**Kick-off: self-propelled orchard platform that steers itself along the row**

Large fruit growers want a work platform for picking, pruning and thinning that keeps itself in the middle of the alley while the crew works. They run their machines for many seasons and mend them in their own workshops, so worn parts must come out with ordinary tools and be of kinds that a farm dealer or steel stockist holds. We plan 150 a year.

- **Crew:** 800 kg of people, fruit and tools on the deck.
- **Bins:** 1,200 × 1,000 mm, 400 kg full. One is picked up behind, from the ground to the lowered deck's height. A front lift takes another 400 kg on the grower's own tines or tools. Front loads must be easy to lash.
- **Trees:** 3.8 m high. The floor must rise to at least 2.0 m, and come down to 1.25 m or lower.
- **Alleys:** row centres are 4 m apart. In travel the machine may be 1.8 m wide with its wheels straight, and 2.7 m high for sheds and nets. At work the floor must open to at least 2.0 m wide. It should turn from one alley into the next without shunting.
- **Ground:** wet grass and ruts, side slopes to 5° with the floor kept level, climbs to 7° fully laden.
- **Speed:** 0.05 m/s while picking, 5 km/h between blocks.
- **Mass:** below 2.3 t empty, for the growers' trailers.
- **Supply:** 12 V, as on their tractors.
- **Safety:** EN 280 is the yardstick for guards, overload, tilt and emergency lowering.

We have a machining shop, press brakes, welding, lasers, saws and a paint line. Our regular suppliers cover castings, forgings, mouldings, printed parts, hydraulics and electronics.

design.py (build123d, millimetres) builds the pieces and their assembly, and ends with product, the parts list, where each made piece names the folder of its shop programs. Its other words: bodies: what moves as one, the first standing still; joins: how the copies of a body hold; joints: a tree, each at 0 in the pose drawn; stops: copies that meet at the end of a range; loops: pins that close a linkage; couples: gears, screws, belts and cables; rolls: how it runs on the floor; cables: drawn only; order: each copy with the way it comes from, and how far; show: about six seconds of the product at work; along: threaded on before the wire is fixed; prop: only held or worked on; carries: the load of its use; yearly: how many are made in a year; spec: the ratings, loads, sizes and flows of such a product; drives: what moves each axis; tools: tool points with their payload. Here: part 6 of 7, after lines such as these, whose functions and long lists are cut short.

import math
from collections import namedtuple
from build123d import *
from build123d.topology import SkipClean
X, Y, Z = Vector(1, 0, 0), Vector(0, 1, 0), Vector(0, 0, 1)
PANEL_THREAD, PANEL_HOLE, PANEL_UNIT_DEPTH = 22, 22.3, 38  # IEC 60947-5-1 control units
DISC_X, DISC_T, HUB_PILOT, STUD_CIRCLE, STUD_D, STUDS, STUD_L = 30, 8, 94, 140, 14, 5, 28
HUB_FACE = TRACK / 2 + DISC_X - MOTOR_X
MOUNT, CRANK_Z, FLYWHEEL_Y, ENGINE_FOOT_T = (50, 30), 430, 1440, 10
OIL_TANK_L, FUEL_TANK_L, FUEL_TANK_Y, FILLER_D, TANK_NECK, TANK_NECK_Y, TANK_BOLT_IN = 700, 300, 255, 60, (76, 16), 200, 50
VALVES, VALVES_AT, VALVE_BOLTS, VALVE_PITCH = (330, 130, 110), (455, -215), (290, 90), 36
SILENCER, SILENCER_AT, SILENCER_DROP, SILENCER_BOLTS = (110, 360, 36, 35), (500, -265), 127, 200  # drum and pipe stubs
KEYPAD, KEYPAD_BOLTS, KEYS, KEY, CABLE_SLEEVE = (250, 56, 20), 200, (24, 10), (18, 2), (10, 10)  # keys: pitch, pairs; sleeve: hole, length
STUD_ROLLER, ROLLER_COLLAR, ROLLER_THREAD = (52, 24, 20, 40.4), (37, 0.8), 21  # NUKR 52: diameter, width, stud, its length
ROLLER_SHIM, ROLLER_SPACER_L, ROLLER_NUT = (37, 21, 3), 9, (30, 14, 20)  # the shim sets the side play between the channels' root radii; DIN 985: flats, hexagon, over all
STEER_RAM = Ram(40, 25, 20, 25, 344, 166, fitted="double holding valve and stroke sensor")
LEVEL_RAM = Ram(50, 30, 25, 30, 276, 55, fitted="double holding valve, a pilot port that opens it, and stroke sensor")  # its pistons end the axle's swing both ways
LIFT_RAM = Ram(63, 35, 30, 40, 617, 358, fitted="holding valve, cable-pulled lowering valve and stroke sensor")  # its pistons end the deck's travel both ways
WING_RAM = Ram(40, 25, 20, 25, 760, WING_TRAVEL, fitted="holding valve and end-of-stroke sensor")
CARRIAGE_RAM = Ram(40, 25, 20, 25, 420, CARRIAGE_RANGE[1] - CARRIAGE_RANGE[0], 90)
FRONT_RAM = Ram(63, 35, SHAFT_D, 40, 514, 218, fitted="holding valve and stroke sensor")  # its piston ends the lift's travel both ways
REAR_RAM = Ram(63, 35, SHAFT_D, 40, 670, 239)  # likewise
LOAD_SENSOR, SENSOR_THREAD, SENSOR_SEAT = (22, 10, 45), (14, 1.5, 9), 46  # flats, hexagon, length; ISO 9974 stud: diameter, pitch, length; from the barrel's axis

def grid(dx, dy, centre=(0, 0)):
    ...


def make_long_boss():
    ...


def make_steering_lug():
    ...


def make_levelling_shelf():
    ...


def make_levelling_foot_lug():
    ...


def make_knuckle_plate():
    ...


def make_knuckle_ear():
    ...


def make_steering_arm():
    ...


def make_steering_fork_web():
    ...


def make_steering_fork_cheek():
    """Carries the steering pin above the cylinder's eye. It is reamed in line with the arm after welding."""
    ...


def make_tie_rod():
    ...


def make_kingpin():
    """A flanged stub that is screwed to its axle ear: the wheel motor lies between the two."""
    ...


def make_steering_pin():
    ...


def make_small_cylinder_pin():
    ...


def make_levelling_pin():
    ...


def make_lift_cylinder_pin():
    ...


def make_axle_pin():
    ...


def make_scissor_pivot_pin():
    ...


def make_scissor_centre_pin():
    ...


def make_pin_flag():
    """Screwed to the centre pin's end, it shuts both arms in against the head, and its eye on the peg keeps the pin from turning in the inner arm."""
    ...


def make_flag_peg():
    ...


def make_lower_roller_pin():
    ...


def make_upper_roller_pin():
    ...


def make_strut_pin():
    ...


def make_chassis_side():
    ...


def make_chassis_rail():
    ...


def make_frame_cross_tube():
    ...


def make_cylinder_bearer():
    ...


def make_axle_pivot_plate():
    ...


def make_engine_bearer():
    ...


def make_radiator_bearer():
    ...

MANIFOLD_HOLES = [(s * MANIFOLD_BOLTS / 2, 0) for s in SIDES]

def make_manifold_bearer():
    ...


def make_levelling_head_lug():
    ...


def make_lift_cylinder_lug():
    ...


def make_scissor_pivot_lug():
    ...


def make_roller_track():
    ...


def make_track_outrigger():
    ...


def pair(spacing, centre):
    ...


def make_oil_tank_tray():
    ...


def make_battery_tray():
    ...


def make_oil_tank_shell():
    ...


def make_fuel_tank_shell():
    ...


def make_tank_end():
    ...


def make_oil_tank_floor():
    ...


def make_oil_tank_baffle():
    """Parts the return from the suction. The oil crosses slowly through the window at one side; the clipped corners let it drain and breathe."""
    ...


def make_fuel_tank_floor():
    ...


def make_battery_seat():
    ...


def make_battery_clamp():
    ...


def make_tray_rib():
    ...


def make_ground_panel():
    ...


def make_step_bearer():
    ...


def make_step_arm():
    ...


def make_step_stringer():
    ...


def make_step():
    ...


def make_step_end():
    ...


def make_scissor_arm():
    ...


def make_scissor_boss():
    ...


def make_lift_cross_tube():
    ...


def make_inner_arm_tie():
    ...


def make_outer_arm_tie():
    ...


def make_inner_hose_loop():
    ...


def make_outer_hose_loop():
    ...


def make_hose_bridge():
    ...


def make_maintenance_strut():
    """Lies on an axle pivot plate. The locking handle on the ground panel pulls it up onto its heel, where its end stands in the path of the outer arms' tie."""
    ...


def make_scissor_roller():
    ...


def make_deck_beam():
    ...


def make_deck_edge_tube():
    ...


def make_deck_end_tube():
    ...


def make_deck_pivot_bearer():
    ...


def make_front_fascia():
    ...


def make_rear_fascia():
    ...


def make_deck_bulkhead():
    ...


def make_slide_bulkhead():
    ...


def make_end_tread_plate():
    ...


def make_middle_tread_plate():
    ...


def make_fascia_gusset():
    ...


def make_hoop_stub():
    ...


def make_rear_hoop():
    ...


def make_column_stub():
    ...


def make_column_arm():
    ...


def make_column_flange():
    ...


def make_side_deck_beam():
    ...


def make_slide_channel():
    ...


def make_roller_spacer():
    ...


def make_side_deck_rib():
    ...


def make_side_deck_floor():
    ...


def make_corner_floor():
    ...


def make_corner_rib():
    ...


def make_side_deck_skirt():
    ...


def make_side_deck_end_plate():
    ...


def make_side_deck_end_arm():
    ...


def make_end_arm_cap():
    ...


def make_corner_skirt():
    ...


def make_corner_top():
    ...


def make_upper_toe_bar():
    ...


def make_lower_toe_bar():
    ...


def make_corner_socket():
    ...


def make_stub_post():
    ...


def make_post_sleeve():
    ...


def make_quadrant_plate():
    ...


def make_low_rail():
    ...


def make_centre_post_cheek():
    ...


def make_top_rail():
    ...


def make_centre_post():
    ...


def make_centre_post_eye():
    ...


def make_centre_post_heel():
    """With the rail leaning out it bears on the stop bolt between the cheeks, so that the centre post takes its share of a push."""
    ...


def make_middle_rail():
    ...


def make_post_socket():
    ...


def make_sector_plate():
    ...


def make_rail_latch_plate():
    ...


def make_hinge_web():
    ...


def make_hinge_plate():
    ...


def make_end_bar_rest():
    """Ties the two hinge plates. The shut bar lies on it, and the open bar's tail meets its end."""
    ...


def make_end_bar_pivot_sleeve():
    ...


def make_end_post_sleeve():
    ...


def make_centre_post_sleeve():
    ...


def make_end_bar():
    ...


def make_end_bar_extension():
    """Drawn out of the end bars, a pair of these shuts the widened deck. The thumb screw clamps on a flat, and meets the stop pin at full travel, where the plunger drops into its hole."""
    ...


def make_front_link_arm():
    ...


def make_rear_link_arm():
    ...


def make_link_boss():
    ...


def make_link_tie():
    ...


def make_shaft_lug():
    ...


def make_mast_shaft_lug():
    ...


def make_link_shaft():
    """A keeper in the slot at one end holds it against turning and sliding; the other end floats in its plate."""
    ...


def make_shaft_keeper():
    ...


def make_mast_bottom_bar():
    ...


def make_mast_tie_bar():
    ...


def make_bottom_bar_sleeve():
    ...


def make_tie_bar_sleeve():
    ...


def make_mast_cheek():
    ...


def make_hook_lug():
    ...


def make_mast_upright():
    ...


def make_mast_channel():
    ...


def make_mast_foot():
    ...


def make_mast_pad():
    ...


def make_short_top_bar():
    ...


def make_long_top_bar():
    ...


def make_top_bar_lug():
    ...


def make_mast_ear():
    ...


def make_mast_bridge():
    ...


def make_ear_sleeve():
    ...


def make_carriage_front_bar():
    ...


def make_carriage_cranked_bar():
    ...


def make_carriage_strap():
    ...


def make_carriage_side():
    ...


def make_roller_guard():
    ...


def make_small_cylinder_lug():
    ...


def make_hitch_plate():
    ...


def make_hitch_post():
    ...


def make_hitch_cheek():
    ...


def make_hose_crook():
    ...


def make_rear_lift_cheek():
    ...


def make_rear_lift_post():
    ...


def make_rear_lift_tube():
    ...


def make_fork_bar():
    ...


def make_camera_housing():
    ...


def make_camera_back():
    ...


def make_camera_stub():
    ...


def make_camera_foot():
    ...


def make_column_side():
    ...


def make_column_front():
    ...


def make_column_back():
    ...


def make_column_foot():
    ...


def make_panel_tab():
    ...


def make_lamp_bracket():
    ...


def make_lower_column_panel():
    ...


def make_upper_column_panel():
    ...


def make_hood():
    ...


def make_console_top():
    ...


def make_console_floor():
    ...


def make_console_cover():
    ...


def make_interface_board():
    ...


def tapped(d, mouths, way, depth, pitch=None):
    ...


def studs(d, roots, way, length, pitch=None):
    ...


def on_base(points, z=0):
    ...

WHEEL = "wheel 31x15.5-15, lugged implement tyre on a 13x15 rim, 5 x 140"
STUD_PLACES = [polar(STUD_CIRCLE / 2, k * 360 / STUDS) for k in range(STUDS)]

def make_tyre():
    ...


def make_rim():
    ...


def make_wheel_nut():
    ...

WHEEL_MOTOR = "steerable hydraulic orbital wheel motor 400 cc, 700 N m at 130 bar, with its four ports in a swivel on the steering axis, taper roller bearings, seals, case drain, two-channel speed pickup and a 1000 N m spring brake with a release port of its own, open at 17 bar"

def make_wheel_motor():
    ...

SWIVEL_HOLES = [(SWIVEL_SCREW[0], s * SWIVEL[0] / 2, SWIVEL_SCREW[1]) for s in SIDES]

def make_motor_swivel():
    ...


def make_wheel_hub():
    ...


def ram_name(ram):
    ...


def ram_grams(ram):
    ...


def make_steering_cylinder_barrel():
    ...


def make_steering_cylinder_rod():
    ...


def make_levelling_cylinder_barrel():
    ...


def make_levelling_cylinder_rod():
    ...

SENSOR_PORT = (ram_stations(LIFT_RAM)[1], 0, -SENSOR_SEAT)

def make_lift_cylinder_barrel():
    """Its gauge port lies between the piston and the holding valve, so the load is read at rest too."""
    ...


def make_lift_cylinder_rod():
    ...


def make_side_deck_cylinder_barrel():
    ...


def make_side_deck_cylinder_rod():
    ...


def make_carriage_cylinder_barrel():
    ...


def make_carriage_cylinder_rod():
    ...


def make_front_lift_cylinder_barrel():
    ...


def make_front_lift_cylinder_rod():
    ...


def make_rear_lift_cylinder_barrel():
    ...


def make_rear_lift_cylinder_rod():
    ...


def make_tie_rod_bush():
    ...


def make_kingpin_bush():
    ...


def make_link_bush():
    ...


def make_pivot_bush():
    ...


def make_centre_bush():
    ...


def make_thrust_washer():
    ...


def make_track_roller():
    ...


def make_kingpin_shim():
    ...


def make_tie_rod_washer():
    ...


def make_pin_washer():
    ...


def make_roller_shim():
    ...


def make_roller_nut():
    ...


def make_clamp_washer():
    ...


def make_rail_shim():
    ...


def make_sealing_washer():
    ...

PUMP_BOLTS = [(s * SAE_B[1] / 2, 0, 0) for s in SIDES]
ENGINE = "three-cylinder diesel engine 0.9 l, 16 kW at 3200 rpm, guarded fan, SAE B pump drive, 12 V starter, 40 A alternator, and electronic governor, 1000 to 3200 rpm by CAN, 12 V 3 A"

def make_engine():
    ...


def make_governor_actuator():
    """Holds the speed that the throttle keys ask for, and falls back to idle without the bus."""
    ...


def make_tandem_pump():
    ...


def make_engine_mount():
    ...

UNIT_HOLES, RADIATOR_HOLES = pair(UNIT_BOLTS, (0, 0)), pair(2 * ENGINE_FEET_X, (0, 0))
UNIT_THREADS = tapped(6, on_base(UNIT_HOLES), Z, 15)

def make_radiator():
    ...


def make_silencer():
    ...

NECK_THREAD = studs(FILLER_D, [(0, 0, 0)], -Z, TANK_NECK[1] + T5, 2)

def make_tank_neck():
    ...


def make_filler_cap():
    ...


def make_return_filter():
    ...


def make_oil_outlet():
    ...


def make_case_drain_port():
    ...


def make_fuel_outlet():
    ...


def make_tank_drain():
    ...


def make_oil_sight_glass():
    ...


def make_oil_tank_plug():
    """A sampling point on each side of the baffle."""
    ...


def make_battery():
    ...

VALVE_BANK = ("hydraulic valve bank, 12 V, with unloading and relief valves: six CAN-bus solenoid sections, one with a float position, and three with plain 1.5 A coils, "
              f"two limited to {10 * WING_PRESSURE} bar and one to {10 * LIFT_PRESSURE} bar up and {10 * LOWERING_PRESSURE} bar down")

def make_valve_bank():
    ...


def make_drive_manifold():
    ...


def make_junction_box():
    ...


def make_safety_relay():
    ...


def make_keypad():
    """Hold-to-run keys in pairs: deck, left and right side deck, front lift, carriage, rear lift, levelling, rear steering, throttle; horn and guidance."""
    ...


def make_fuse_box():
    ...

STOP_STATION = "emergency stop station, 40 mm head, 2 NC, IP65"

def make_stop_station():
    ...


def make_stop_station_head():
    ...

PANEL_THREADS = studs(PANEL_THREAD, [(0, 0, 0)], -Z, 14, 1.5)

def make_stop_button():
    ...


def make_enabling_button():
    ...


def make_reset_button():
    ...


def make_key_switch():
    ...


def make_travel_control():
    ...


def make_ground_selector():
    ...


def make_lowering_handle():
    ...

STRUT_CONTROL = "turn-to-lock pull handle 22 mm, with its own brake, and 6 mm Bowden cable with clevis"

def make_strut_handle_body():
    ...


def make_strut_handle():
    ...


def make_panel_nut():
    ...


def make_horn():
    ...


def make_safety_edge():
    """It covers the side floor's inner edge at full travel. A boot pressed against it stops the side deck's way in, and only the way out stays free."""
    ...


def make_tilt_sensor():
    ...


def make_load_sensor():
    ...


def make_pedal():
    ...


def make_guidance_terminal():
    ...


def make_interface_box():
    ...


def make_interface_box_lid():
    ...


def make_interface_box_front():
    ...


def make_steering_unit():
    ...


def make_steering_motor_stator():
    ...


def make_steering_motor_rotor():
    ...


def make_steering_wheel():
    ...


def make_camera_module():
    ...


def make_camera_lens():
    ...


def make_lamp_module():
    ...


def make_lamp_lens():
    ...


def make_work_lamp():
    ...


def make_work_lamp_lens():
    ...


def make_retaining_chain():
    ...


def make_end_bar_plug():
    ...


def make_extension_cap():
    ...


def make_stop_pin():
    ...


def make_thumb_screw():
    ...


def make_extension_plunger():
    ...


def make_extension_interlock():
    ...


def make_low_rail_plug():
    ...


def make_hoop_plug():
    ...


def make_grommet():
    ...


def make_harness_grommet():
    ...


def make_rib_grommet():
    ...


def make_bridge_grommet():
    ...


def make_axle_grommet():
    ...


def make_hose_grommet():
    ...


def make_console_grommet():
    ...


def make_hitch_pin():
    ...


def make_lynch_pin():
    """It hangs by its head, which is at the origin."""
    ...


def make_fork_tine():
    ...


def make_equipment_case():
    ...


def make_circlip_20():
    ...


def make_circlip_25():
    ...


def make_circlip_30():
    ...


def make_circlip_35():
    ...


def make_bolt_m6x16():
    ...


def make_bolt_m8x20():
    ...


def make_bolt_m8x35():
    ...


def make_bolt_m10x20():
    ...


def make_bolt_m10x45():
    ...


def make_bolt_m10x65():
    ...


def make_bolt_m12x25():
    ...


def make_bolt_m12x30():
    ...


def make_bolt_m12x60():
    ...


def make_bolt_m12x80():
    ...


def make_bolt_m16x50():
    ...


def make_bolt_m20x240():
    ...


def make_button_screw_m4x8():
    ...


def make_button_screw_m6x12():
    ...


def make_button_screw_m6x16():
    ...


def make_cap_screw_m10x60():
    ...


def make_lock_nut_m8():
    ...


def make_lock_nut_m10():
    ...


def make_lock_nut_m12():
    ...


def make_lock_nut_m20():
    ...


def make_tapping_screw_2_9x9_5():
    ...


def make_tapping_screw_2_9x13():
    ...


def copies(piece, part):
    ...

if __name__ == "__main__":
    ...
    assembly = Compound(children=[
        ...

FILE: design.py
        *copies("Long boss", make_long_boss()),  # Long boss
        *copies("Steering lug", make_steering_lug()),  # Steering lug
        *copies("Levelling shelf", make_levelling_shelf()),  # Levelling shelf
        *copies("Levelling foot lug", make_levelling_foot_lug()),  # Levelling foot lug
        *copies("Knuckle plate", make_knuckle_plate()),  # Knuckle plate
        *copies("Knuckle ear", make_knuckle_ear()),  # Knuckle ear
        *copies("Steering arm", make_steering_arm()),  # Steering arm
        *copies("Steering fork web", make_steering_fork_web()),  # Steering fork web
        *copies("Steering fork cheek", make_steering_fork_cheek()),  # Steering fork cheek
        *copies("Tie rod", make_tie_rod()),  # Tie rod
        *copies("Kingpin", make_kingpin()),  # Kingpin
        *copies("Steering pin", make_steering_pin()),  # Steering pin
        *copies("Small cylinder pin", make_small_cylinder_pin()),  # Small cylinder pin
        *copies("Levelling pin", make_levelling_pin()),  # Levelling pin
        *copies("Lift cylinder pin", make_lift_cylinder_pin()),  # Lift cylinder pin
        *copies("Axle pin", make_axle_pin()),  # Axle pin
        *copies("Scissor pivot pin", make_scissor_pivot_pin()),  # Scissor pivot pin
        *copies("Scissor centre pin", make_scissor_centre_pin()),  # Scissor centre pin
        *copies("Pin flag", make_pin_flag()),  # Pin flag
        *copies("Flag peg", make_flag_peg()),  # Flag peg
        *copies("Lower roller pin", make_lower_roller_pin()),  # Lower roller pin
        *copies("Upper roller pin", make_upper_roller_pin()),  # Upper roller pin

        *copies("Strut pin", make_strut_pin()),  # Strut pin
        *copies("Chassis side", make_chassis_side()),  # Chassis side
        *copies("Chassis rail", make_chassis_rail()),  # Chassis rail
        *copies("Frame cross tube", make_frame_cross_tube()),  # Frame cross tube
        *copies("Cylinder bearer", make_cylinder_bearer()),  # Cylinder bearer
        *copies("Axle pivot plate", make_axle_pivot_plate()),  # Axle pivot plate
        *copies("Engine bearer", make_engine_bearer()),  # Engine bearer
        *copies("Radiator bearer", make_radiator_bearer()),  # Radiator bearer
        *copies("Manifold bearer", make_manifold_bearer()),  # Manifold bearer
        *copies("Levelling head lug", make_levelling_head_lug()),  # Levelling head lug
        *copies("Lift cylinder lug", make_lift_cylinder_lug()),  # Lift cylinder lug
        *copies("Scissor pivot lug", make_scissor_pivot_lug()),  # Scissor pivot lug
        *copies("Roller track", make_roller_track()),  # Roller track
        *copies("Track outrigger", make_track_outrigger()),  # Track outrigger
        *copies("Oil tank tray", make_oil_tank_tray()),  # Oil tank tray
        *copies("Battery tray", make_battery_tray()),  # Battery tray
        *copies("Oil tank shell", make_oil_tank_shell()),  # Oil tank shell
        *copies("Fuel tank shell", make_fuel_tank_shell()),  # Fuel tank shell
        *copies("Tank end", make_tank_end()),  # Tank end
        *copies("Oil tank floor", make_oil_tank_floor()),  # Oil tank floor
        *copies("Oil tank baffle", make_oil_tank_baffle()),  # Oil tank baffle
        *copies("Fuel tank floor", make_fuel_tank_floor()),  # Fuel tank floor
        *copies("Battery seat", make_battery_seat()),  # Battery seat
        *copies("Battery clamp", make_battery_clamp()),  # Battery clamp
        *copies("Tray rib", make_tray_rib()),  # Tray rib
        *copies("Ground panel", make_ground_panel()),  # Ground panel
        *copies("Step bearer", make_step_bearer()),  # Step bearer
        *copies("Step arm", make_step_arm()),  # Step arm
        *copies("Step stringer", make_step_stringer()),  # Step stringer
        *copies("Step", make_step()),  # Step
        *copies("Step end", make_step_end()),  # Step end
        *copies("Scissor arm", make_scissor_arm()),  # Scissor arm
        *copies("Scissor boss", make_scissor_boss()),  # Scissor boss
        *copies("Lift cross tube", make_lift_cross_tube()),  # Lift cross tube
        *copies("Inner arm tie", make_inner_arm_tie()),  # Inner arm tie
        *copies("Outer arm tie", make_outer_arm_tie()),  # Outer arm tie
        *copies("Inner hose loop", make_inner_hose_loop()),  # Inner hose loop
        *copies("Outer hose loop", make_outer_hose_loop()),  # Outer hose loop
        *copies("Hose bridge", make_hose_bridge()),  # Hose bridge
        *copies("Maintenance strut", make_maintenance_strut()),  # Maintenance strut
        *copies("Scissor roller", make_scissor_roller()),  # Scissor roller
        *copies("Deck beam", make_deck_beam()),  # Deck beam
        *copies("Deck edge tube", make_deck_edge_tube()),  # Deck edge tube
        *copies("Deck end tube", make_deck_end_tube()),  # Deck end tube
        *copies("Deck pivot bearer", make_deck_pivot_bearer()),  # Deck pivot bearer
        *copies("Front fascia", make_front_fascia()),  # Front fascia
        *copies("Rear fascia", make_rear_fascia()),  # Rear fascia
        *copies("Deck bulkhead", make_deck_bulkhead()),  # Deck bulkhead
        *copies("Slide bulkhead", make_slide_bulkhead()),  # Slide bulkhead
        *copies("End tread plate", make_end_tread_plate()),  # End tread plate
        *copies("Middle tread plate", make_middle_tread_plate()),  # Middle tread plate
        *copies("Fascia gusset", make_fascia_gusset()),  # Fascia gusset
        *copies("Hoop stub", make_hoop_stub()),  # Hoop stub
        *copies("Rear hoop", make_rear_hoop()),  # Rear hoop
        *copies("Column stub", make_column_stub()),  # Column stub
        *copies("Column arm", make_column_arm()),  # Column arm
        *copies("Column flange", make_column_flange()),  # Column flange
        *copies("Side deck beam", make_side_deck_beam()),  # Side deck beam
        *copies("Slide channel", make_slide_channel()),  # Slide channel
        *copies("Roller spacer", make_roller_spacer()),  # Roller spacer
        *copies("Side deck rib", make_side_deck_rib()),  # Side deck rib
        *copies("Side deck floor", make_side_deck_floor()),  # Side deck floor
        *copies("Corner floor", make_corner_floor()),  # Corner floor
        *copies("Corner rib", make_corner_rib()),  # Corner rib
        *copies("Side deck skirt", make_side_deck_skirt()),  # Side deck skirt
        *copies("Side deck end plate", make_side_deck_end_plate()),  # Side deck end plate
        *copies("Side deck end arm", make_side_deck_end_arm()),  # Side deck end arm
        *copies("End arm cap", make_end_arm_cap()),  # End arm cap
        *copies("Corner skirt", make_corner_skirt()),  # Corner skirt
        *copies("Corner top", make_corner_top()),  # Corner top
        *copies("Upper toe bar", make_upper_toe_bar()),  # Upper toe bar
        *copies("Lower toe bar", make_lower_toe_bar()),  # Lower toe bar
        *copies("Corner socket", make_corner_socket()),  # Corner socket
        *copies("Stub post", make_stub_post()),  # Stub post
        *copies("Post sleeve", make_post_sleeve()),  # Post sleeve
        *copies("Quadrant plate", make_quadrant_plate()),  # Quadrant plate
        *copies("Low rail", make_low_rail()),  # Low rail
        *copies("Centre post cheek", make_centre_post_cheek()),  # Centre post cheek
        *copies("Top rail", make_top_rail()),  # Top rail
        *copies("Centre post", make_centre_post()),  # Centre post
        *copies("Centre post eye", make_centre_post_eye()),  # Centre post eye
        *copies("Centre post heel", make_centre_post_heel()),  # Centre post heel
        *copies("Middle rail", make_middle_rail()),  # Middle rail
        *copies("Post socket", make_post_socket()),  # Post socket
        *copies("Sector plate", make_sector_plate()),  # Sector plate
        *copies("Rail latch plate", make_rail_latch_plate()),  # Rail latch plate
        *copies("Hinge web", make_hinge_web()),  # Hinge web
        *copies("Hinge plate", make_hinge_plate()),  # Hinge plate
        *copies("End bar rest", make_end_bar_rest()),  # End bar rest
        *copies("End bar pivot sleeve", make_end_bar_pivot_sleeve()),  # End bar pivot sleeve
        *copies("End post sleeve", make_end_post_sleeve()),  # End post sleeve
        *copies("Centre post sleeve", make_centre_post_sleeve()),  # Centre post sleeve
        *copies("End bar", make_end_bar()),  # End bar
        *copies("End bar extension", make_end_bar_extension()),  # End bar extension
        *copies("Front link arm", make_front_link_arm()),  # Front link arm
        *copies("Rear link arm", make_rear_link_arm()),  # Rear link arm
        *copies("Link boss", make_link_boss()),  # Link boss
        *copies("Link tie", make_link_tie()),  # Link tie
        *copies("Shaft lug", make_shaft_lug()),  # Shaft lug
        *copies("Mast shaft lug", make_mast_shaft_lug()),  # Mast shaft lug
        *copies("Link shaft", make_link_shaft()),  # Link shaft
        *copies("Shaft keeper", make_shaft_keeper()),  # Shaft keeper
        *copies("Mast bottom bar", make_mast_bottom_bar()),  # Mast bottom bar
        *copies("Mast tie bar", make_mast_tie_bar()),  # Mast tie bar
        *copies("Bottom bar sleeve", make_bottom_bar_sleeve()),  # Bottom bar sleeve
        *copies("Tie bar sleeve", make_tie_bar_sleeve()),  # Tie bar sleeve
        *copies("Mast cheek", make_mast_cheek()),  # Mast cheek
        *copies("Hook lug", make_hook_lug()),  # Hook lug
        *copies("Mast upright", make_mast_upright()),  # Mast upright
        *copies("Mast channel", make_mast_channel()),  # Mast channel
        *copies("Mast foot", make_mast_foot()),  # Mast foot
        *copies("Mast pad", make_mast_pad()),  # Mast pad
        *copies("Short top bar", make_short_top_bar()),  # Short top bar
        *copies("Long top bar", make_long_top_bar()),  # Long top bar
        *copies("Top bar lug", make_top_bar_lug()),  # Top bar lug
        *copies("Mast ear", make_mast_ear()),  # Mast ear
        *copies("Mast bridge", make_mast_bridge()),  # Mast bridge
        *copies("Ear sleeve", make_ear_sleeve()),  # Ear sleeve
        *copies("Carriage front bar", make_carriage_front_bar()),  # Carriage front bar
        *copies("Carriage cranked bar", make_carriage_cranked_bar()),  # Carriage cranked bar
        *copies("Carriage strap", make_carriage_strap()),  # Carriage strap
        *copies("Carriage side", make_carriage_side()),  # Carriage side
        *copies("Roller guard", make_roller_guard()),  # Roller guard
        *copies("Small cylinder lug", make_small_cylinder_lug()),  # Small cylinder lug
        *copies("Hitch plate", make_hitch_plate()),  # Hitch plate
        *copies("Hitch post", make_hitch_post()),  # Hitch post
        *copies("Hitch cheek", make_hitch_cheek()),  # Hitch cheek
        *copies("Hose crook", make_hose_crook()),  # Hose crook
        *copies("Rear lift cheek", make_rear_lift_cheek()),  # Rear lift cheek
        *copies("Rear lift post", make_rear_lift_post()),  # Rear lift post
        *copies("Rear lift tube", make_rear_lift_tube()),  # Rear lift tube
        *copies("Fork bar", make_fork_bar()),  # Fork bar
        *copies("Camera housing", make_camera_housing()),  # Camera housing
        *copies("Camera back", make_camera_back()),  # Camera back
        *copies("Camera stub", make_camera_stub()),  # Camera stub
        *copies("Camera foot", make_camera_foot()),  # Camera foot
        *copies("Column side", make_column_side()),  # Column side
        *copies("Column front", make_column_front()),  # Column front
        *copies("Column back", make_column_back()),  # Column back
        *copies("Column foot", make_column_foot()),  # Column foot
        *copies("Panel tab", make_panel_tab()),  # Panel tab
        *copies("Lamp bracket", make_lamp_bracket()),  # Lamp bracket
        *copies("Lower column panel", make_lower_column_panel()),  # Lower column panel
        *copies("Upper column panel", make_upper_column_panel()),  # Upper column panel
        *copies("Hood", make_hood()),  # Hood
        *copies("Console top", make_console_top()),  # Console top
        *copies("Console floor", make_console_floor()),  # Console floor
        *copies("Console cover", make_console_cover()),  # Console cover
        *copies("Interface board", make_interface_board()),  # Interface board
        *copies("Tyre", make_tyre()),  # Tyre
        *copies("Rim", make_rim()),  # Rim
        *copies("Wheel nut", make_wheel_nut()),  # Wheel nut
        *copies("Wheel motor", make_wheel_motor()),  # Wheel motor
        *copies("Motor swivel", make_motor_swivel()),  # Motor swivel
        *copies("Wheel hub", make_wheel_hub()),  # Wheel hub
        *copies("Steering cylinder barrel", make_steering_cylinder_barrel()),  # Steering cylinder barrel
        *copies("Steering cylinder rod", make_steering_cylinder_rod()),  # Steering cylinder rod
        *copies("Levelling cylinder barrel", make_levelling_cylinder_barrel()),  # Levelling cylinder barrel
        *copies("Levelling cylinder rod", make_levelling_cylinder_rod()),  # Levelling cylinder rod
        *copies("Lift cylinder barrel", make_lift_cylinder_barrel()),  # Lift cylinder barrel
        *copies("Lift cylinder rod", make_lift_cylinder_rod()),  # Lift cylinder rod
        *copies("Side deck cylinder barrel", make_side_deck_cylinder_barrel()),  # Side deck cylinder barrel
        *copies("Side deck cylinder rod", make_side_deck_cylinder_rod()),  # Side deck cylinder rod
        *copies("Carriage cylinder barrel", make_carriage_cylinder_barrel()),  # Carriage cylinder barrel
        *copies("Carriage cylinder rod", make_carriage_cylinder_rod()),  # Carriage cylinder rod
        *copies("Front lift cylinder barrel", make_front_lift_cylinder_barrel()),  # Front lift cylinder barrel
        *copies("Front lift cylinder rod", make_front_lift_cylinder_rod()),  # Front lift cylinder rod
        *copies("Rear lift cylinder barrel", make_rear_lift_cylinder_barrel()),  # Rear lift cylinder barrel
        *copies("Rear lift cylinder rod", make_rear_lift_cylinder_rod()),  # Rear lift cylinder rod
        *copies("Tie rod bush", make_tie_rod_bush()),  # Tie rod bush
        *copies("Kingpin bush", make_kingpin_bush()),  # Kingpin bush
        *copies("Link bush", make_link_bush()),  # Link bush
        *copies("Pivot bush", make_pivot_bush()),  # Pivot bush
        *copies("Centre bush", make_centre_bush()),  # Centre bush
        *copies("Thrust washer", make_thrust_washer()),  # Thrust washer
        *copies("Kingpin shim", make_kingpin_shim()),  # Kingpin shim
        *copies("Tie rod washer", make_tie_rod_washer()),  # Tie rod washer
        *copies("Pin washer", make_pin_washer()),  # Pin washer
        *copies("Track roller", make_track_roller()),  # Track roller
        *copies("Roller shim", make_roller_shim()),  # Roller shim
        *copies("Roller nut", make_roller_nut()),  # Roller nut
        *copies("Clamp washer", make_clamp_washer()),  # Clamp washer
        *copies("Rail shim", make_rail_shim()),  # Rail shim
        *copies("Sealing washer", make_sealing_washer()),  # Sealing washer
        *copies("Engine", make_engine()),  # Engine
        *copies("Governor actuator", make_governor_actuator()),  # Governor actuator
        *copies("Tandem pump", make_tandem_pump()),  # Tandem pump
        *copies("Engine mount", make_engine_mount()),  # Engine mount
        *copies("Radiator", make_radiator()),  # Radiator
        *copies("Silencer", make_silencer()),  # Silencer
        *copies("Tank neck", make_tank_neck()),  # Tank neck
        *copies("Filler cap", make_filler_cap()),  # Filler cap
        *copies("Return filter", make_return_filter()),  # Return filter
        *copies("Oil outlet", make_oil_outlet()),  # Oil outlet
        *copies("Case drain port", make_case_drain_port()),  # Case drain port
        *copies("Fuel outlet", make_fuel_outlet()),  # Fuel outlet
        *copies("Tank drain", make_tank_drain()),  # Tank drain
        *copies("Oil sight glass", make_oil_sight_glass()),  # Oil sight glass
        *copies("Oil tank plug", make_oil_tank_plug()),  # Oil tank plug
        *copies("Battery", make_battery()),  # Battery
        *copies("Valve bank", make_valve_bank()),  # Valve bank
        *copies("Drive manifold", make_drive_manifold()),  # Drive manifold
        *copies("Fuse box", make_fuse_box()),  # Fuse box
        *copies("Junction box", make_junction_box()),  # Junction box
        *copies("Safety relay", make_safety_relay()),  # Safety relay
        *copies("Keypad", make_keypad()),  # Keypad
        *copies("Stop station", make_stop_station()),  # Stop station
        *copies("Stop station head", make_stop_station_head()),  # Stop station head
        *copies("Stop button", make_stop_button()),  # Stop button
        *copies("Enabling button", make_enabling_button()),  # Enabling button
        *copies("Reset button", make_reset_button()),  # Reset button
        *copies("Key switch", make_key_switch()),  # Key switch
        *copies("Travel control", make_travel_control()),  # Travel control
        *copies("Ground selector", make_ground_selector()),  # Ground selector
        *copies("Lowering handle", make_lowering_handle()),  # Lowering handle
        *copies("Strut handle body", make_strut_handle_body()),  # Strut handle body
        *copies("Strut handle", make_strut_handle()),  # Strut handle
        *copies("Panel nut", make_panel_nut()),  # Panel nut
        *copies("Horn", make_horn()),  # Horn
        *copies("Safety edge", make_safety_edge()),  # Safety edge
        *copies("Tilt sensor", make_tilt_sensor()),  # Tilt sensor
        *copies("Load sensor", make_load_sensor()),  # Load sensor
        *copies("Pedal", make_pedal()),  # Pedal
        *copies("Guidance terminal", make_guidance_terminal()),  # Guidance terminal
        *copies("Interface box", make_interface_box()),  # Interface box
        *copies("Interface box lid", make_interface_box_lid()),  # Interface box lid
        *copies("Interface box front", make_interface_box_front()),  # Interface box front
        *copies("Steering unit", make_steering_unit()),  # Steering unit
        *copies("Steering motor stator", make_steering_motor_stator()),  # Steering motor stator
        *copies("Steering motor rotor", make_steering_motor_rotor()),  # Steering motor rotor
        *copies("Steering wheel", make_steering_wheel()),  # Steering wheel
        *copies("Camera module", make_camera_module()),  # Camera module
        *copies("Camera lens", make_camera_lens()),  # Camera lens
        *copies("Lamp module", make_lamp_module()),  # Lamp module
        *copies("Lamp lens", make_lamp_lens()),  # Lamp lens
        *copies("Work lamp", make_work_lamp()),  # Work lamp
        *copies("Work lamp lens", make_work_lamp_lens()),  # Work lamp lens
        *copies("Retaining chain", make_retaining_chain()),  # Retaining chain
        *copies("End bar plug", make_end_bar_plug()),  # End bar plug
        *copies("Extension cap", make_extension_cap()),  # Extension cap
        *copies("Stop pin", make_stop_pin()),  # Stop pin
        *copies("Thumb screw", make_thumb_screw()),  # Thumb screw
        *copies("Extension plunger", make_extension_plunger()),  # Extension plunger
        *copies("Extension interlock", make_extension_interlock()),  # Extension interlock
        *copies("Low rail plug", make_low_rail_plug()),  # Low rail plug
        *copies("Hoop plug", make_hoop_plug()),  # Hoop plug
        *copies("Grommet", make_grommet()),  # Grommet
        *copies("Harness grommet", make_harness_grommet()),  # Harness grommet
        *copies("Rib grommet", make_rib_grommet()),  # Rib grommet
        *copies("Bridge grommet", make_bridge_grommet()),  # Bridge grommet
        *copies("Axle grommet", make_axle_grommet()),  # Axle grommet
        *copies("Hose grommet", make_hose_grommet()),  # Hose grommet
        *copies("Console grommet", make_console_grommet()),  # Console grommet
        *copies("Hitch pin", make_hitch_pin()),  # Hitch pin
        *copies("Lynch pin", make_lynch_pin()),  # Lynch pin
        *copies("Fork tine", make_fork_tine()),  # Fork tine
        *copies("Equipment case", make_equipment_case()),  # Equipment case
        *copies("Circlip 20", make_circlip_20()),  # Circlip 20
        *copies("Circlip 25", make_circlip_25()),  # Circlip 25
        *copies("Circlip 30", make_circlip_30()),  # Circlip 30
        *copies("Circlip 35", make_circlip_35()),  # Circlip 35
        *copies("Bolt M6x16", make_bolt_m6x16()),  # Bolt M6x16
        *copies("Bolt M8x20", make_bolt_m8x20()),  # Bolt M8x20
        *copies("Bolt M8x35", make_bolt_m8x35()),  # Bolt M8x35
        *copies("Bolt M10x20", make_bolt_m10x20()),  # Bolt M10x20
        *copies("Bolt M10x45", make_bolt_m10x45()),  # Bolt M10x45
        *copies("Bolt M10x65", make_bolt_m10x65()),  # Bolt M10x65
        *copies("Bolt M12x25", make_bolt_m12x25()),  # Bolt M12x25
        *copies("Bolt M12x30", make_bolt_m12x30()),  # Bolt M12x30
        *copies("Bolt M12x60", make_bolt_m12x60()),  # Bolt M12x60
        *copies("Bolt M12x80", make_bolt_m12x80()),  # Bolt M12x80
        *copies("Bolt M16x50", make_bolt_m16x50()),  # Bolt M16x50
        *copies("Bolt M20x240", make_bolt_m20x240()),  # Bolt M20x240
        *copies("Button screw M4x8", make_button_screw_m4x8()),  # Button screw M4x8
        *copies("Button screw M6x12", make_button_screw_m6x12()),  # Button screw M6x12
        *copies("Button screw M6x16", make_button_screw_m6x16()),  # Button screw M6x16
        *copies("Cap screw M10x60", make_cap_screw_m10x60()),  # Cap screw M10x60
        *copies("Lock nut M8", make_lock_nut_m8()),  # Lock nut M8
        *copies("Lock nut M10", make_lock_nut_m10()),  # Lock nut M10
        *copies("Lock nut M12", make_lock_nut_m12()),  # Lock nut M12
        *copies("Lock nut M20", make_lock_nut_m20()),  # Lock nut M20
        *copies("Tapping screw 2.9x9.5", make_tapping_screw_2_9x9_5()),  # Tapping screw 2.9x9.5
        *copies("Tapping screw 2.9x13", make_tapping_screw_2_9x13()),  # Tapping screw 2.9x13
    ])

S355, S235, CRMO = "structural steel S355", "mild steel S235", "alloy steel 42CrMo4"
YELLOW, DECK_YELLOW, GREEN, PALE_GREEN, ZINC_GREY = "#f0b20c paint", "#d9b070 paint", "#3f9a52 paint", "#86a884 paint", "#9ca3a6 paint"
BUSH = {"material": "mild steel strip with sintered bronze and PTFE lining", "finish": "tin-plated steel"}
CLIP = {"material": "spring steel", "finish": "blackened spring steel"}

product = {
    "name": "Autonomous orchard platform vehicle",
    "yearly": 150,
    "pieces": {
        "Axle beam": {"folder": "axle_beam", "material": S355, "finish": YELLOW},
        "Axle end plate": {"folder": "axle_end_plate", "material": S355, "finish": YELLOW},
        "Axle ear": {"folder": "axle_ear", "material": S355, "finish": YELLOW},
        "Axle gusset": {"folder": "axle_gusset", "material": S355, "finish": YELLOW},
        "Swivel stay": {"folder": "swivel_stay", "material": S355, "finish": YELLOW},
        "Axle saddle": {"folder": "axle_saddle", "material": S355, "finish": YELLOW},
        "Long boss": {"folder": "long_boss", "material": S355, "finish": YELLOW},
        "Steering lug": {"folder": "steering_lug", "material": S355, "finish": YELLOW},
        "Levelling shelf": {"folder": "levelling_shelf", "material": S355, "finish": YELLOW},
        "Levelling foot lug": {"folder": "levelling_foot_lug", "material": S355, "finish": YELLOW},
        "Knuckle plate": {"folder": "knuckle_plate", "material": S355, "finish": YELLOW},
        "Knuckle ear": {"folder": "knuckle_ear", "material": S355, "finish": YELLOW},
        "Steering arm": {"folder": "steering_arm", "material": S355, "finish": YELLOW},
        "Steering fork web": {"folder": "steering_fork_web", "material": S355, "finish": YELLOW},
        "Steering fork cheek": {"folder": "steering_fork_cheek", "material": S355, "finish": YELLOW},
        "Tie rod": {"folder": "tie_rod", "material": S355, "finish": "black paint"},
        "Kingpin": {"folder": "kingpin", "material": CRMO, "finish": "zinc steel"},
        "Steering pin": {"folder": "steering_pin", "material": CRMO, "finish": "zinc steel"},
        "Small cylinder pin": {"folder": "small_cylinder_pin", "material": CRMO, "finish": "zinc steel"},
        "Levelling pin": {"folder": "levelling_pin", "material": CRMO, "finish": "zinc steel"},
        "Lift cylinder pin": {"folder": "lift_cylinder_pin", "material": CRMO, "finish": "zinc steel"},
        "Axle pin": {"folder": "axle_pin", "material": CRMO, "finish": "zinc steel"},
        "Scissor pivot pin": {"folder": "scissor_pivot_pin", "material": CRMO, "finish": "zinc steel"},
        "Scissor centre pin": {"folder": "scissor_centre_pin", "material": CRMO, "finish": "zinc steel"},
        "Pin flag": {"folder": "pin_flag", "material": S355, "finish": "zinc steel"},
        "Flag peg": {"folder": "flag_peg", "material": S355, "finish": YELLOW},
        "Lower roller pin": {"folder": "lower_roller_pin", "material": CRMO, "finish": "zinc steel"},
        "Upper roller pin": {"folder": "upper_roller_pin", "material": CRMO, "finish": "zinc steel"},
        "Strut pin": {"folder": "strut_pin", "material": CRMO, "finish": "zinc steel"},
        "Chassis side": {"folder": "chassis_side", "material": S355, "finish": YELLOW},
        "Chassis rail": {"folder": "chassis_rail", "material": S355, "finish": YELLOW},
        "Frame cross tube": {"folder": "frame_cross_tube", "material": S355, "finish": YELLOW},
        "Cylinder bearer": {"folder": "cylinder_bearer", "material": S355, "finish": YELLOW},
        "Axle pivot plate": {"folder": "axle_pivot_plate", "material": S355, "finish": YELLOW},
        "Engine bearer": {"folder": "engine_bearer", "material": S355, "finish": YELLOW},
        "Radiator bearer": {"folder": "radiator_bearer", "material": S355, "finish": YELLOW},
        "Manifold bearer": {"folder": "manifold_bearer", "material": S355, "finish": YELLOW},
        "Levelling head lug": {"folder": "levelling_head_lug", "material": S355, "finish": YELLOW},
        "Lift cylinder lug": {"folder": "lift_cylinder_lug", "material": S355, "finish": YELLOW},
        "Scissor pivot lug": {"folder": "scissor_pivot_lug", "material": S355, "finish": YELLOW},
        "Roller track": {"folder": "roller_track", "material": S355, "finish": YELLOW},
        "Track outrigger": {"folder": "track_outrigger", "material": S355, "finish": YELLOW},
        "Oil tank tray": {"folder": "oil_tank_tray", "material": S235, "finish": YELLOW},
        "Battery tray": {"folder": "battery_tray", "material": S235, "finish": YELLOW},
        "Oil tank shell": {"folder": "oil_tank_shell", "material": S235, "finish": "#56604f paint"},
        "Fuel tank shell": {"folder": "fuel_tank_shell", "material": S235, "finish": "#56604f paint"},
        "Tank end": {"folder": "tank_end", "material": S235, "finish": "#56604f paint"},
        "Oil tank floor": {"folder": "oil_tank_floor", "material": S235, "finish": "#56604f paint"},
        "Oil tank baffle": {"folder": "oil_tank_baffle", "material": S235, "finish": "steel"},
        "Fuel tank floor": {"folder": "fuel_tank_floor", "material": S235, "finish": "#56604f paint"},
        "Battery seat": {"folder": "battery_seat", "material": S235, "finish": "zinc steel"},
        "Battery clamp": {"folder": "battery_clamp", "material": S235, "finish": "zinc steel"},
        "Tray rib": {"folder": "tray_rib", "material": S235, "finish": YELLOW},
        "Ground panel": {"folder": "ground_panel", "material": S235, "finish": YELLOW},
        "Step bearer": {"folder": "step_bearer", "material": S355, "finish": YELLOW},
        "Step arm": {"folder": "step_arm", "material": S235, "finish": YELLOW},
        "Step stringer": {"folder": "step_stringer", "material": S235, "finish": YELLOW},
        "Step": {"folder": "step", "material": S235, "finish": YELLOW},
        "Step end": {"folder": "step_end", "material": S235, "finish": YELLOW},
        "Scissor arm": {"folder": "scissor_arm", "material": S355, "finish": YELLOW},
        "Scissor boss": {"folder": "scissor_boss", "material": S355, "finish": YELLOW},
        "Lift cross tube": {"folder": "lift_cross_tube", "material": S355, "finish": YELLOW},
        "Inner arm tie": {"folder": "inner_arm_tie", "material": S355, "finish": YELLOW},
        "Outer arm tie": {"folder": "outer_arm_tie", "material": S355, "finish": YELLOW},
        "Inner hose loop": {"folder": "inner_hose_loop", "material": S235, "finish": YELLOW},
        "Outer hose loop": {"folder": "inner_hose_loop", "material": S235, "finish": YELLOW},
        "Hose bridge": {"folder": "hose_bridge", "material": S235, "finish": YELLOW},
        "Maintenance strut": {"folder": "maintenance_strut", "material": S355, "finish": "red paint"},
        "Scissor roller": {"folder": "scissor_roller", "material": CRMO, "finish": "zinc steel"},
        "Deck beam": {"folder": "deck_beam", "material": S355, "finish": YELLOW},
        "Deck edge tube": {"folder": "deck_edge_tube", "material": S235, "finish": DECK_YELLOW},
        "Deck end tube": {"folder": "deck_end_tube", "material": S355, "finish": YELLOW},
        "Deck pivot bearer": {"folder": "deck_pivot_bearer", "material": S355, "finish": YELLOW},
        "Front fascia": {"folder": "front_fascia", "material": S235, "finish": YELLOW},
        "Rear fascia": {"folder": "rear_fascia", "material": S235, "finish": YELLOW},
        "Deck bulkhead": {"folder": "deck_bulkhead", "material": S355, "finish": YELLOW},
        "Slide bulkhead": {"folder": "slide_bulkhead", "material": S355, "finish": YELLOW},
        "End tread plate": {"folder": "end_tread_plate", "material": S235, "finish": DECK_YELLOW},
        "Middle tread plate": {"folder": "middle_tread_plate", "material": S235, "finish": DECK_YELLOW},
        "Fascia gusset": {"folder": "fascia_gusset", "material": S235, "finish": YELLOW},
        "Hoop stub": {"folder": "hoop_stub", "material": S235, "finish": YELLOW},
        "Rear hoop": {"folder": "rear_hoop", "material": S355, "finish": GREEN},
        "Column stub": {"folder": "column_stub", "material": S355, "finish": YELLOW},
        "Column arm": {"folder": "column_arm", "material": S355, "finish": YELLOW},
        "Column flange": {"folder": "column_flange", "material": S355, "finish": YELLOW},
        "Side deck beam": {"folder": "side_deck_beam", "material": S355, "finish": YELLOW},
        "Slide channel": {"folder": "slide_channel", "material": S355, "finish": YELLOW},
        "Roller spacer": {"folder": "roller_spacer", "material": S355, "finish": "zinc steel"},
        "Side deck rib": {"folder": "side_deck_rib", "material": S355, "finish": YELLOW},
        "Side deck floor": {"folder": "side_deck_floor", "material": S235, "finish": DECK_YELLOW},
        "Corner floor": {"folder": "corner_floor", "material": S235, "finish": DECK_YELLOW},
        "Corner rib": {"folder": "corner_rib", "material": S355, "finish": YELLOW},
        "Side deck skirt": {"folder": "side_deck_skirt", "material": S235, "finish": YELLOW},
        "Side deck end plate": {"folder": "side_deck_end_plate", "material": S235, "finish": YELLOW},
        "Side deck end arm": {"folder": "side_deck_end_arm", "material": S235, "finish": YELLOW},
        "End arm cap": {"folder": "end_arm_cap", "material": S235, "finish": YELLOW},
        "Corner skirt": {"folder": "corner_skirt", "material": S235, "finish": YELLOW},
        "Corner top": {"folder": "corner_top", "material": S235, "finish": YELLOW},
        "Upper toe bar": {"folder": "upper_toe_bar", "material": S235, "finish": YELLOW},
        "Lower toe bar": {"folder": "lower_toe_bar", "material": S235, "finish": YELLOW},
        "Corner socket": {"folder": "corner_socket", "material": S235, "finish": ZINC_GREY},
        "Stub post": {"folder": "stub_post", "material": S355, "finish": YELLOW},
        "Post sleeve": {"folder": "post_sleeve", "material": S355, "finish": ZINC_GREY},
        "Quadrant plate": {"folder": "quadrant_plate", "material": S355, "finish": ZINC_GREY},
        "Low rail": {"folder": "low_rail", "material": S355, "finish": "#a39880 paint"},
        "Centre post cheek": {"folder": "centre_post_cheek", "material": S355, "finish": YELLOW},
        "Top rail": {"folder": "top_rail", "material": S355, "finish": YELLOW},
        "Centre post": {"folder": "centre_post", "material": S355, "finish": YELLOW},
        "Centre post eye": {"folder": "centre_post_eye", "material": S355, "finish": YELLOW},
        "Centre post heel": {"folder": "centre_post_heel", "material": S355, "finish": YELLOW},
        "Middle rail": {"folder": "middle_rail", "material": S235, "finish": YELLOW},
        "Post socket": {"folder": "post_socket", "material": S235, "finish": ZINC_GREY},
        "Sector plate": {"folder": "sector_plate", "material": S355, "finish": ZINC_GREY},
        "Rail latch plate": {"folder": "rail_latch_plate", "material": S235, "finish": ZINC_GREY},
        "Hinge web": {"folder": "hinge_web", "material": S355, "finish": YELLOW},
        "Hinge plate": {"folder": "hinge_plate", "material": S355, "finish": YELLOW},
        "End bar rest": {"folder": "end_bar_rest", "material": S355, "finish": YELLOW},
        "End bar pivot sleeve": {"folder": "end_bar_pivot_sleeve", "material": S235, "finish": "zinc steel"},
        "End post sleeve": {"folder": "end_post_sleeve", "material": S235, "finish": "zinc steel"},
        "Centre post sleeve": {"folder": "centre_post_sleeve", "material": S235, "finish": "zinc steel"},
        "End bar": {"folder": "end_bar", "material": S355, "finish": "zinc steel"},
        "End bar extension": {"folder": "end_bar_extension", "material": CRMO, "finish": "zinc steel"},
        "Front link arm": {"folder": "front_link_arm", "material": S355, "finish": YELLOW},
        "Rear link arm": {"folder": "rear_link_arm", "material": S355, "finish": YELLOW},
        "Link boss": {"folder": "link_boss", "material": S355, "finish": YELLOW},
        "Link tie": {"folder": "link_tie", "material": S235, "finish": YELLOW},
        "Shaft lug": {"folder": "shaft_lug", "material": S355, "finish": YELLOW},
        "Mast shaft lug": {"folder": "mast_shaft_lug", "material": S355, "finish": GREEN},
        "Link shaft": {"folder": "link_shaft", "material": CRMO, "finish": "zinc steel"},
        "Shaft keeper": {"folder": "shaft_keeper", "material": S355, "finish": "zinc steel"},
        "Mast bottom bar": {"folder": "mast_bottom_bar", "material": S355, "finish": GREEN},
        "Mast tie bar": {"folder": "mast_tie_bar", "material": S355, "finish": ZINC_GREY},
        "Bottom bar sleeve": {"folder": "bottom_bar_sleeve", "material": S235, "finish": GREEN},
        "Tie bar sleeve": {"folder": "tie_bar_sleeve", "material": S235, "finish": ZINC_GREY},
        "Mast cheek": {"folder": "mast_cheek", "material": S355, "finish": "#2c302e paint"},
        "Hook lug": {"folder": "hook_lug", "material": S355, "finish": "#7d6558 paint"},
        "Mast upright": {"folder": "mast_upright", "material": S355, "finish": GREEN},
        "Mast channel": {"folder": "mast_channel", "material": S355, "finish": GREEN},
        "Mast foot": {"folder": "mast_foot", "material": S355, "finish": GREEN},
        "Mast pad": {"folder": "mast_pad", "material": S355, "finish": GREEN},
        "Short top bar": {"folder": "short_top_bar", "material": S355, "finish": GREEN},
        "Long top bar": {"folder": "long_top_bar", "material": S355, "finish": GREEN},
        "Top bar lug": {"folder": "top_bar_lug", "material": S355, "finish": "#7d6558 paint"},
        "Mast ear": {"folder": "mast_ear", "material": S355, "finish": GREEN},
        "Mast bridge": {"folder": "mast_bridge", "material": S355, "finish": GREEN},
        "Ear sleeve": {"folder": "ear_sleeve", "material": S355, "finish": GREEN},
        "Carriage front bar": {"folder": "carriage_front_bar", "material": S355, "finish": GREEN},
        "Carriage cranked bar": {"folder": "carriage_cranked_bar", "material": S235, "finish": GREEN},
        "Carriage strap": {"folder": "carriage_strap", "material": S235, "finish": GREEN},
        "Carriage side": {"folder": "carriage_side", "material": S355, "finish": GREEN},
        "Roller guard": {"folder": "roller_guard", "material": S235, "finish": PALE_GREEN},
        "Small cylinder lug": {"folder": "small_cylinder_lug", "material": S355, "finish": YELLOW},
        "Hitch plate": {"folder": "hitch_plate", "material": S355, "finish": PALE_GREEN},
        "Hitch post": {"folder": "hitch_post", "material": S235, "finish": GREEN},
        "Hitch cheek": {"folder": "hitch_cheek", "material": S355, "finish": PALE_GREEN},
        "Hose crook": {"folder": "hose_crook", "material": S235, "finish": PALE_GREEN},
        "Rear lift cheek": {"folder": "rear_lift_cheek", "material": S355, "finish": YELLOW},
        "Rear lift post": {"folder": "rear_lift_post", "material": S355, "finish": YELLOW},

        "Rear lift tube": {"folder": "rear_lift_tube", "material": S235, "finish": YELLOW},
        "Fork bar": {"folder": "fork_bar", "material": S355, "finish": YELLOW},
        "Camera housing": {"folder": "camera_housing", "material": "ASA", "finish": "#1272d6 plastic"},
        "Camera back": {"folder": "camera_back", "material": S235, "finish": "#2c302e paint"},
        "Camera stub": {"folder": "camera_stub", "material": S235, "finish": "#2c302e paint"},
        "Camera foot": {"folder": "camera_foot", "material": S235, "finish": GREEN},
        "Column side": {"folder": "column_side", "material": S235, "finish": YELLOW},
        "Column front": {"folder": "column_front", "material": S235, "finish": YELLOW},
        "Column back": {"folder": "column_back", "material": S235, "finish": YELLOW},
        "Column foot": {"folder": "column_foot", "material": S355, "finish": "#8d8c86 paint"},
        "Panel tab": {"folder": "panel_tab", "material": S235, "finish": YELLOW},
        "Lamp bracket": {"folder": "lamp_bracket", "material": S235, "finish": "#7d6558 paint"},
        "Lower column panel": {"folder": "lower_column_panel", "material": S235, "finish": "#8d8c86 paint"},
        "Upper column panel": {"folder": "upper_column_panel", "material": S235, "finish": "#8d8c86 paint"},
        "Hood": {"folder": "hood", "material": S235, "finish": YELLOW},
        "Console top": {"folder": "console_top", "material": S235, "finish": YELLOW},
        "Console floor": {"folder": "console_floor", "material": S235, "finish": YELLOW},
        "Console cover": {"folder": "console_cover", "material": S235, "finish": YELLOW},
        "Interface board": {"folder": "interface_board", "material": "FR4", "finish": "green plastic"},
        "Tyre": {"bought": WHEEL, "material": "rubber NR", "finish": "#2b2d33 rubber", "grams": 27000},
        "Rim": {"bought": WHEEL, "material": "steel", "finish": "#dcdcd6 paint", "grams": 14000},
        "Wheel nut": {"bought": "wheel nut M14x1.5", "material": "steel", "finish": "zinc steel", "threads": tapped(STUD_D, [(0, 0, 0)], Z, 16, 1.5)},
        "Wheel motor": {"bought": WHEEL_MOTOR, "material": "cast iron", "finish": "black paint", "grams": 15000},
        "Motor swivel": {"bought": WHEEL_MOTOR, "material": "steel", "finish": "zinc steel", "grams": 1000, "threads": tapped(6, SWIVEL_HOLES[:1], Y, 12) + tapped(6, SWIVEL_HOLES[1:], -Y, 12)},
        "Wheel hub": {"bought": WHEEL_MOTOR, "material": "steel", "finish": YELLOW, "grams": 5500, "threads": studs(STUD_D, on_base(STUD_PLACES, HUB_FACE), Z, STUD_L, 1.5)},
        "Steering cylinder barrel": {"bought": ram_name(STEER_RAM), "material": "steel", "finish": "black paint", "grams": ram_grams(STEER_RAM)},
        "Steering cylinder rod": {"bought": ram_name(STEER_RAM), "material": "steel, hard chromed", "finish": "chrome"},
        "Levelling cylinder barrel": {"bought": ram_name(LEVEL_RAM), "material": "steel", "finish": "black paint", "grams": ram_grams(LEVEL_RAM)},
        "Levelling cylinder rod": {"bought": ram_name(LEVEL_RAM), "material": "steel, hard chromed", "finish": "chrome"},
        "Lift cylinder barrel": {"bought": ram_name(LIFT_RAM), "material": "steel", "finish": "black paint", "grams": ram_grams(LIFT_RAM), "threads": tapped(SENSOR_THREAD[0], [SENSOR_PORT], Z, SENSOR_THREAD[2] + 2, SENSOR_THREAD[1])},
        "Lift cylinder rod": {"bought": ram_name(LIFT_RAM), "material": "steel, hard chromed", "finish": "chrome"},
        "Side deck cylinder barrel": {"bought": ram_name(WING_RAM), "material": "steel", "finish": "black paint", "grams": ram_grams(WING_RAM)},
        "Side deck cylinder rod": {"bought": ram_name(WING_RAM), "material": "steel, hard chromed", "finish": "chrome"},
        "Carriage cylinder barrel": {"bought": ram_name(CARRIAGE_RAM), "material": "steel", "finish": GREEN, "grams": ram_grams(CARRIAGE_RAM)},
        "Carriage cylinder rod": {"bought": ram_name(CARRIAGE_RAM), "material": "steel, hard chromed", "finish": "chrome"},
        "Front lift cylinder barrel": {"bought": ram_name(FRONT_RAM), "material": "steel", "finish": "grey paint", "grams": ram_grams(FRONT_RAM)},
        "Front lift cylinder rod": {"bought": ram_name(FRONT_RAM), "material": "steel, hard chromed", "finish": "chrome"},
        "Rear lift cylinder barrel": {"bought": ram_name(REAR_RAM), "material": "steel", "finish": "grey paint", "grams": ram_grams(REAR_RAM)},
        "Rear lift cylinder rod": {"bought": ram_name(REAR_RAM), "material": "steel, hard chromed", "finish": "chrome"},
        "Tie rod bush": {"bought": "wrapped composite bush 20 x 23 x 15", **BUSH},
        "Kingpin bush": {"bought": "wrapped composite bush 30 x 34 x 15", **BUSH},
        "Link bush": {"bought": "wrapped composite bush 31.75 x 35.72 x 44.45", **BUSH},
        "Pivot bush": {"bought": "wrapped composite bush 35 x 39 x 30", **BUSH},
        "Centre bush": {"bought": "wrapped composite bush 35 x 39 x 50", **BUSH},
        "Thrust washer": {"bought": "composite thrust washer 32 x 54 x 1.5", **BUSH},
        "Kingpin shim": {"bought": "pack of shim rings DIN 988 30 x 42, 1 thick", "material": "steel", "finish": "steel"},
        "Tie rod washer": {"bought": "ISO7089 M20"},
        "Pin washer": {"bought": "washer for clevis pins DIN 1440, 35 x 52 x 6", "material": "steel", "finish": "zinc steel"},
        "Track roller": {"bought": "sealed stud track roller NUKR 52, 52 x 24, M20x1.5", "material": "bearing steel", "finish": "steel", "grams": 460, "threads": studs(20, [(0, 0, ROLLER_THREAD - STUD_ROLLER[3])], -Z, ROLLER_THREAD, 1.5)},
        "Roller shim": {"bought": "ISO7089 M20"},
        "Roller nut": {"bought": "fine-pitch lock nut DIN 985 M20x1.5", "material": "steel", "finish": "zinc steel", "threads": tapped(20, [(0, 0, 0)], Z, ROLLER_NUT[2], 1.5)},
        "Clamp washer": {"bought": "large washer ISO 7093, 10.5 x 30 x 2.5", "material": "steel", "finish": "zinc steel"},
        "Rail shim": {"bought": "pack of shim washers 13 x 30, 5 thick, in leaves of 0.5 and 1", "material": "steel", "finish": "zinc steel"},
        "Sealing washer": {"bought": "bonded sealing washer M6, 6.2 x 11 x 1, with NBR lip", "material": "steel", "finish": "zinc steel"},
        "Engine": {"bought": ENGINE, "material": "cast iron", "finish": "dark grey paint", "grams": 76000, "threads": tapped(12, PUMP_BOLTS, Y, 24)},
        "Governor actuator": {"bought": ENGINE, "material": "aluminium", "finish": "black paint", "grams": 700},
        "Tandem pump": {"bought": "tandem hydraulic pump SAE B: 21 cc variable piston pump with 20 bar charge pump, charge filter, case drain and 12 V proportional control, and 11 cc gear pump with steering priority valve", "material": "cast iron", "finish": "black paint", "grams": 19000},
        "Engine mount": {"bought": "rubber buffer mount 50 x 30 M10, stud 12 mm and tapped hole", "material": "rubber NR", "finish": "black rubber", "grams": 130, "threads": studs(10, [(0, 0, 0)], -Z, 12) + tapped(10, [(0, 0, MOUNT[1])], -Z, 13)},
        "Radiator": {"bought": "combined water and oil cooler 380 x 450, with a 2 bar bypass for cold oil", "material": "aluminium", "finish": "black paint", "grams": 9000, "threads": tapped(8, on_base(RADIATOR_HOLES), Z, 20)},
        "Silencer": {"bought": "exhaust silencer 110 x 360 with hanger", "material": "steel", "finish": "zinc steel", "grams": 3200, "threads": tapped(8, on_base(pair(SILENCER_BOLTS, (0, 0))), -Z, 20)},
        "Tank neck": {"bought": "weld-on tank neck M60x2 with a plugged side tapping for a return line", "material": "mild steel S235", "finish": "steel", "grams": 210, "threads": tapped(FILLER_D, [(0, 0, 0)], Z, TANK_NECK[1], 2)},
        "Filler cap": {"bought": "screw-in filler breather M60x2 with strainer and gasket", "material": "PA6", "finish": "red plastic", "grams": 120, "threads": NECK_THREAD},
        "Return filter": {"bought": "screw-in tank-top return filter M60x2, 10 micron, 60 l/min, with 1.7 bar bypass and diffuser", "material": "PA6", "finish": "black plastic", "grams": 700, "threads": NECK_THREAD},
        "Oil outlet": {"bought": "weld-in tank port G 1 with standpipe, 25 mm hose tail and clip", "material": "mild steel S235", "finish": "steel"},
        "Case drain port": {"bought": "weld-in tank port G 1 with reducer, 16 mm hose tail and clip", "material": "mild steel S235", "finish": "steel"},
        "Fuel outlet": {"bought": "weld-in tank port G 1 with reducer, 5 mm hose tail and clip", "material": "mild steel S235", "finish": "steel"},
        "Tank drain": {"bought": "weld-in tank port G 1 with drain plug", "material": "mild steel S235", "finish": "steel"},
        "Oil sight glass": {"bought": "weld-in oil sight glass G 1, bezel 80", "material": "mild steel S235", "finish": "black paint", "grams": 250},
        "Oil tank plug": {"bought": "weld-in sampling port with hexagon cap, 17 across flats", "material": "mild steel S235", "finish": "zinc steel"},
        "Battery": {"bought": "sealed lead starter battery 12 V 74 Ah, EN 50342 L3, with unlike taper poles and pole covers", "material": "PP", "finish": "black plastic", "grams": 17500},
        "Valve bank": {"bought": VALVE_BANK, "material": "cast iron", "finish": "dark grey paint", "grams": 22000, "threads": tapped(8, on_base(grid(*VALVE_BOLTS)), Z, 20)},
        "Drive manifold": {"bought": "hydrostatic traction manifold, 70 l/min: four-way flow divider-combiner with steering bypass orifices, loop flushing valve, and 12 V 1.5 A brake and float valves that vent when off", "material": "aluminium", "finish": "dark grey paint", "grams": 8000, "threads": tapped(8, on_base(MANIFOLD_HOLES), Z, 20)},
        "Fuse box": {"bought": "battery isolator with fuse box, ignition, glow and start relays and two force-guided contactors, 12 V 250 A", "material": "PA6", "finish": "black plastic", "grams": 600, "threads": UNIT_THREADS},
        "Junction box": {"bought": "sealed junction box with terminal strip and keyed sockets, 12 V 25 A, IP67", "material": "PA6", "finish": "black plastic", "grams": 350, "threads": UNIT_THREADS},
        "Safety relay": {"bought": "configurable two-channel safety relay for mobile machines, PL d, with CANopen Safety, 24 inputs, monitored reset, an 8 A contact pair and ten 2 A outputs, 12 V, IP67", "material": "PA6", "finish": "yellow plastic", "grams": 600, "threads": UNIT_THREADS},
        "Keypad": {"bought": "CAN keypad, 20 hold-to-run keys, 12 V 1 W, IP67", "material": "PA6", "finish": "#34353b plastic", "grams": 320, "threads": tapped(6, on_base(pair(KEYPAD_BOLTS, (0, 0))), Z, 15)},
        "Stop station": {"bought": STOP_STATION, "material": "PC", "finish": "yellow plastic", "grams": 170, "threads": UNIT_THREADS},
        "Stop station head": {"bought": STOP_STATION, "material": "PA6", "finish": "red plastic", "grams": 20},
        "Stop button": {"bought": "emergency stop button 22 mm, one-piece, 40 mm head, 2 NC", "material": "PA6", "finish": "red plastic", "grams": 50, "threads": PANEL_THREADS},
        "Enabling button": {"bought": "three-position enabling button 22 mm, one-piece, two channels, 12 V, IP65", "material": "PA6", "finish": "black plastic", "grams": 40, "threads": PANEL_THREADS},
        "Reset button": {"bought": "push button 22 mm, one-piece, 1 NO, 12 V, IP66", "material": "PA6", "finish": "#24407a plastic", "grams": 30, "threads": PANEL_THREADS},
        "Key switch": {"bought": "ignition key switch 22 mm, 12 V 30 A", "material": "PA6", "finish": "black plastic", "grams": 90, "threads": PANEL_THREADS},
        "Travel control": {"bought": "travel speed control 22 mm, two Hall sensors with crossed 0.5 to 4.5 V outputs, friction knob with neutral detent, 5 V", "material": "PA6", "finish": "black plastic", "grams": 110, "threads": PANEL_THREADS},
        "Ground selector": {"bought": "spring-return key switch 22 mm, 2 NO, 12 V, IP66", "material": "PA6", "finish": "black plastic", "grams": 70, "threads": PANEL_THREADS},
        "Lowering handle": {"bought": "spring-return pull handle 22 mm with twin 6 mm Bowden cables", "material": "PA6", "finish": "red plastic", "grams": 150, "threads": PANEL_THREADS},
        "Strut handle body": {"bought": STRUT_CONTROL, "material": "steel", "finish": "zinc steel", "grams": 110, "threads": PANEL_THREADS},
        "Strut handle": {"bought": STRUT_CONTROL, "material": "steel", "finish": "black paint", "grams": 70},
        "Panel nut": {"bought": "panel fixing ring M22x1.5", "material": "PA6", "finish": "grey plastic", "grams": 4, "threads": tapped(PANEL_THREAD, [(0, 0, 0)], Z, 6, 1.5)},
        "Horn": {"bought": "disc horn 12 V 1.5 A", "material": "steel", "finish": "black paint", "grams": 220, "threads": tapped(6, [(0, 0, 0)], Z, 15)},
        "Safety edge": {"bought": "pressure-sensitive safety edge 35 x 37 x 2806 on an aluminium rail, ISO 13856-2, 8k2, IP67", "material": "aluminium", "finish": "#d9b070 rubber", "grams": 2400},
        "Tilt sensor": {"bought": "two-axis tilt sensor, CAN, 12 V, IP67", "material": "aluminium", "finish": "black paint", "grams": 150, "threads": UNIT_THREADS},
        "Load sensor": {"bought": "two-channel pressure sensor 160 bar, CANopen Safety, PL d, M14x1.5 with its own seal, 12 V, IP67", "material": "stainless steel 304", "finish": "steel", "grams": 90, "threads": studs(SENSOR_THREAD[0], [(0, 0, 0)], -Z, SENSOR_THREAD[2], SENSOR_THREAD[1])},
        "Pedal": {"bought": "dead-man pedal with sealed two-channel switch and moulded cable sleeve, 12 V", "material": "PA6-GF30", "finish": "#23283a plastic", "grams": 600, "threads": UNIT_THREADS},
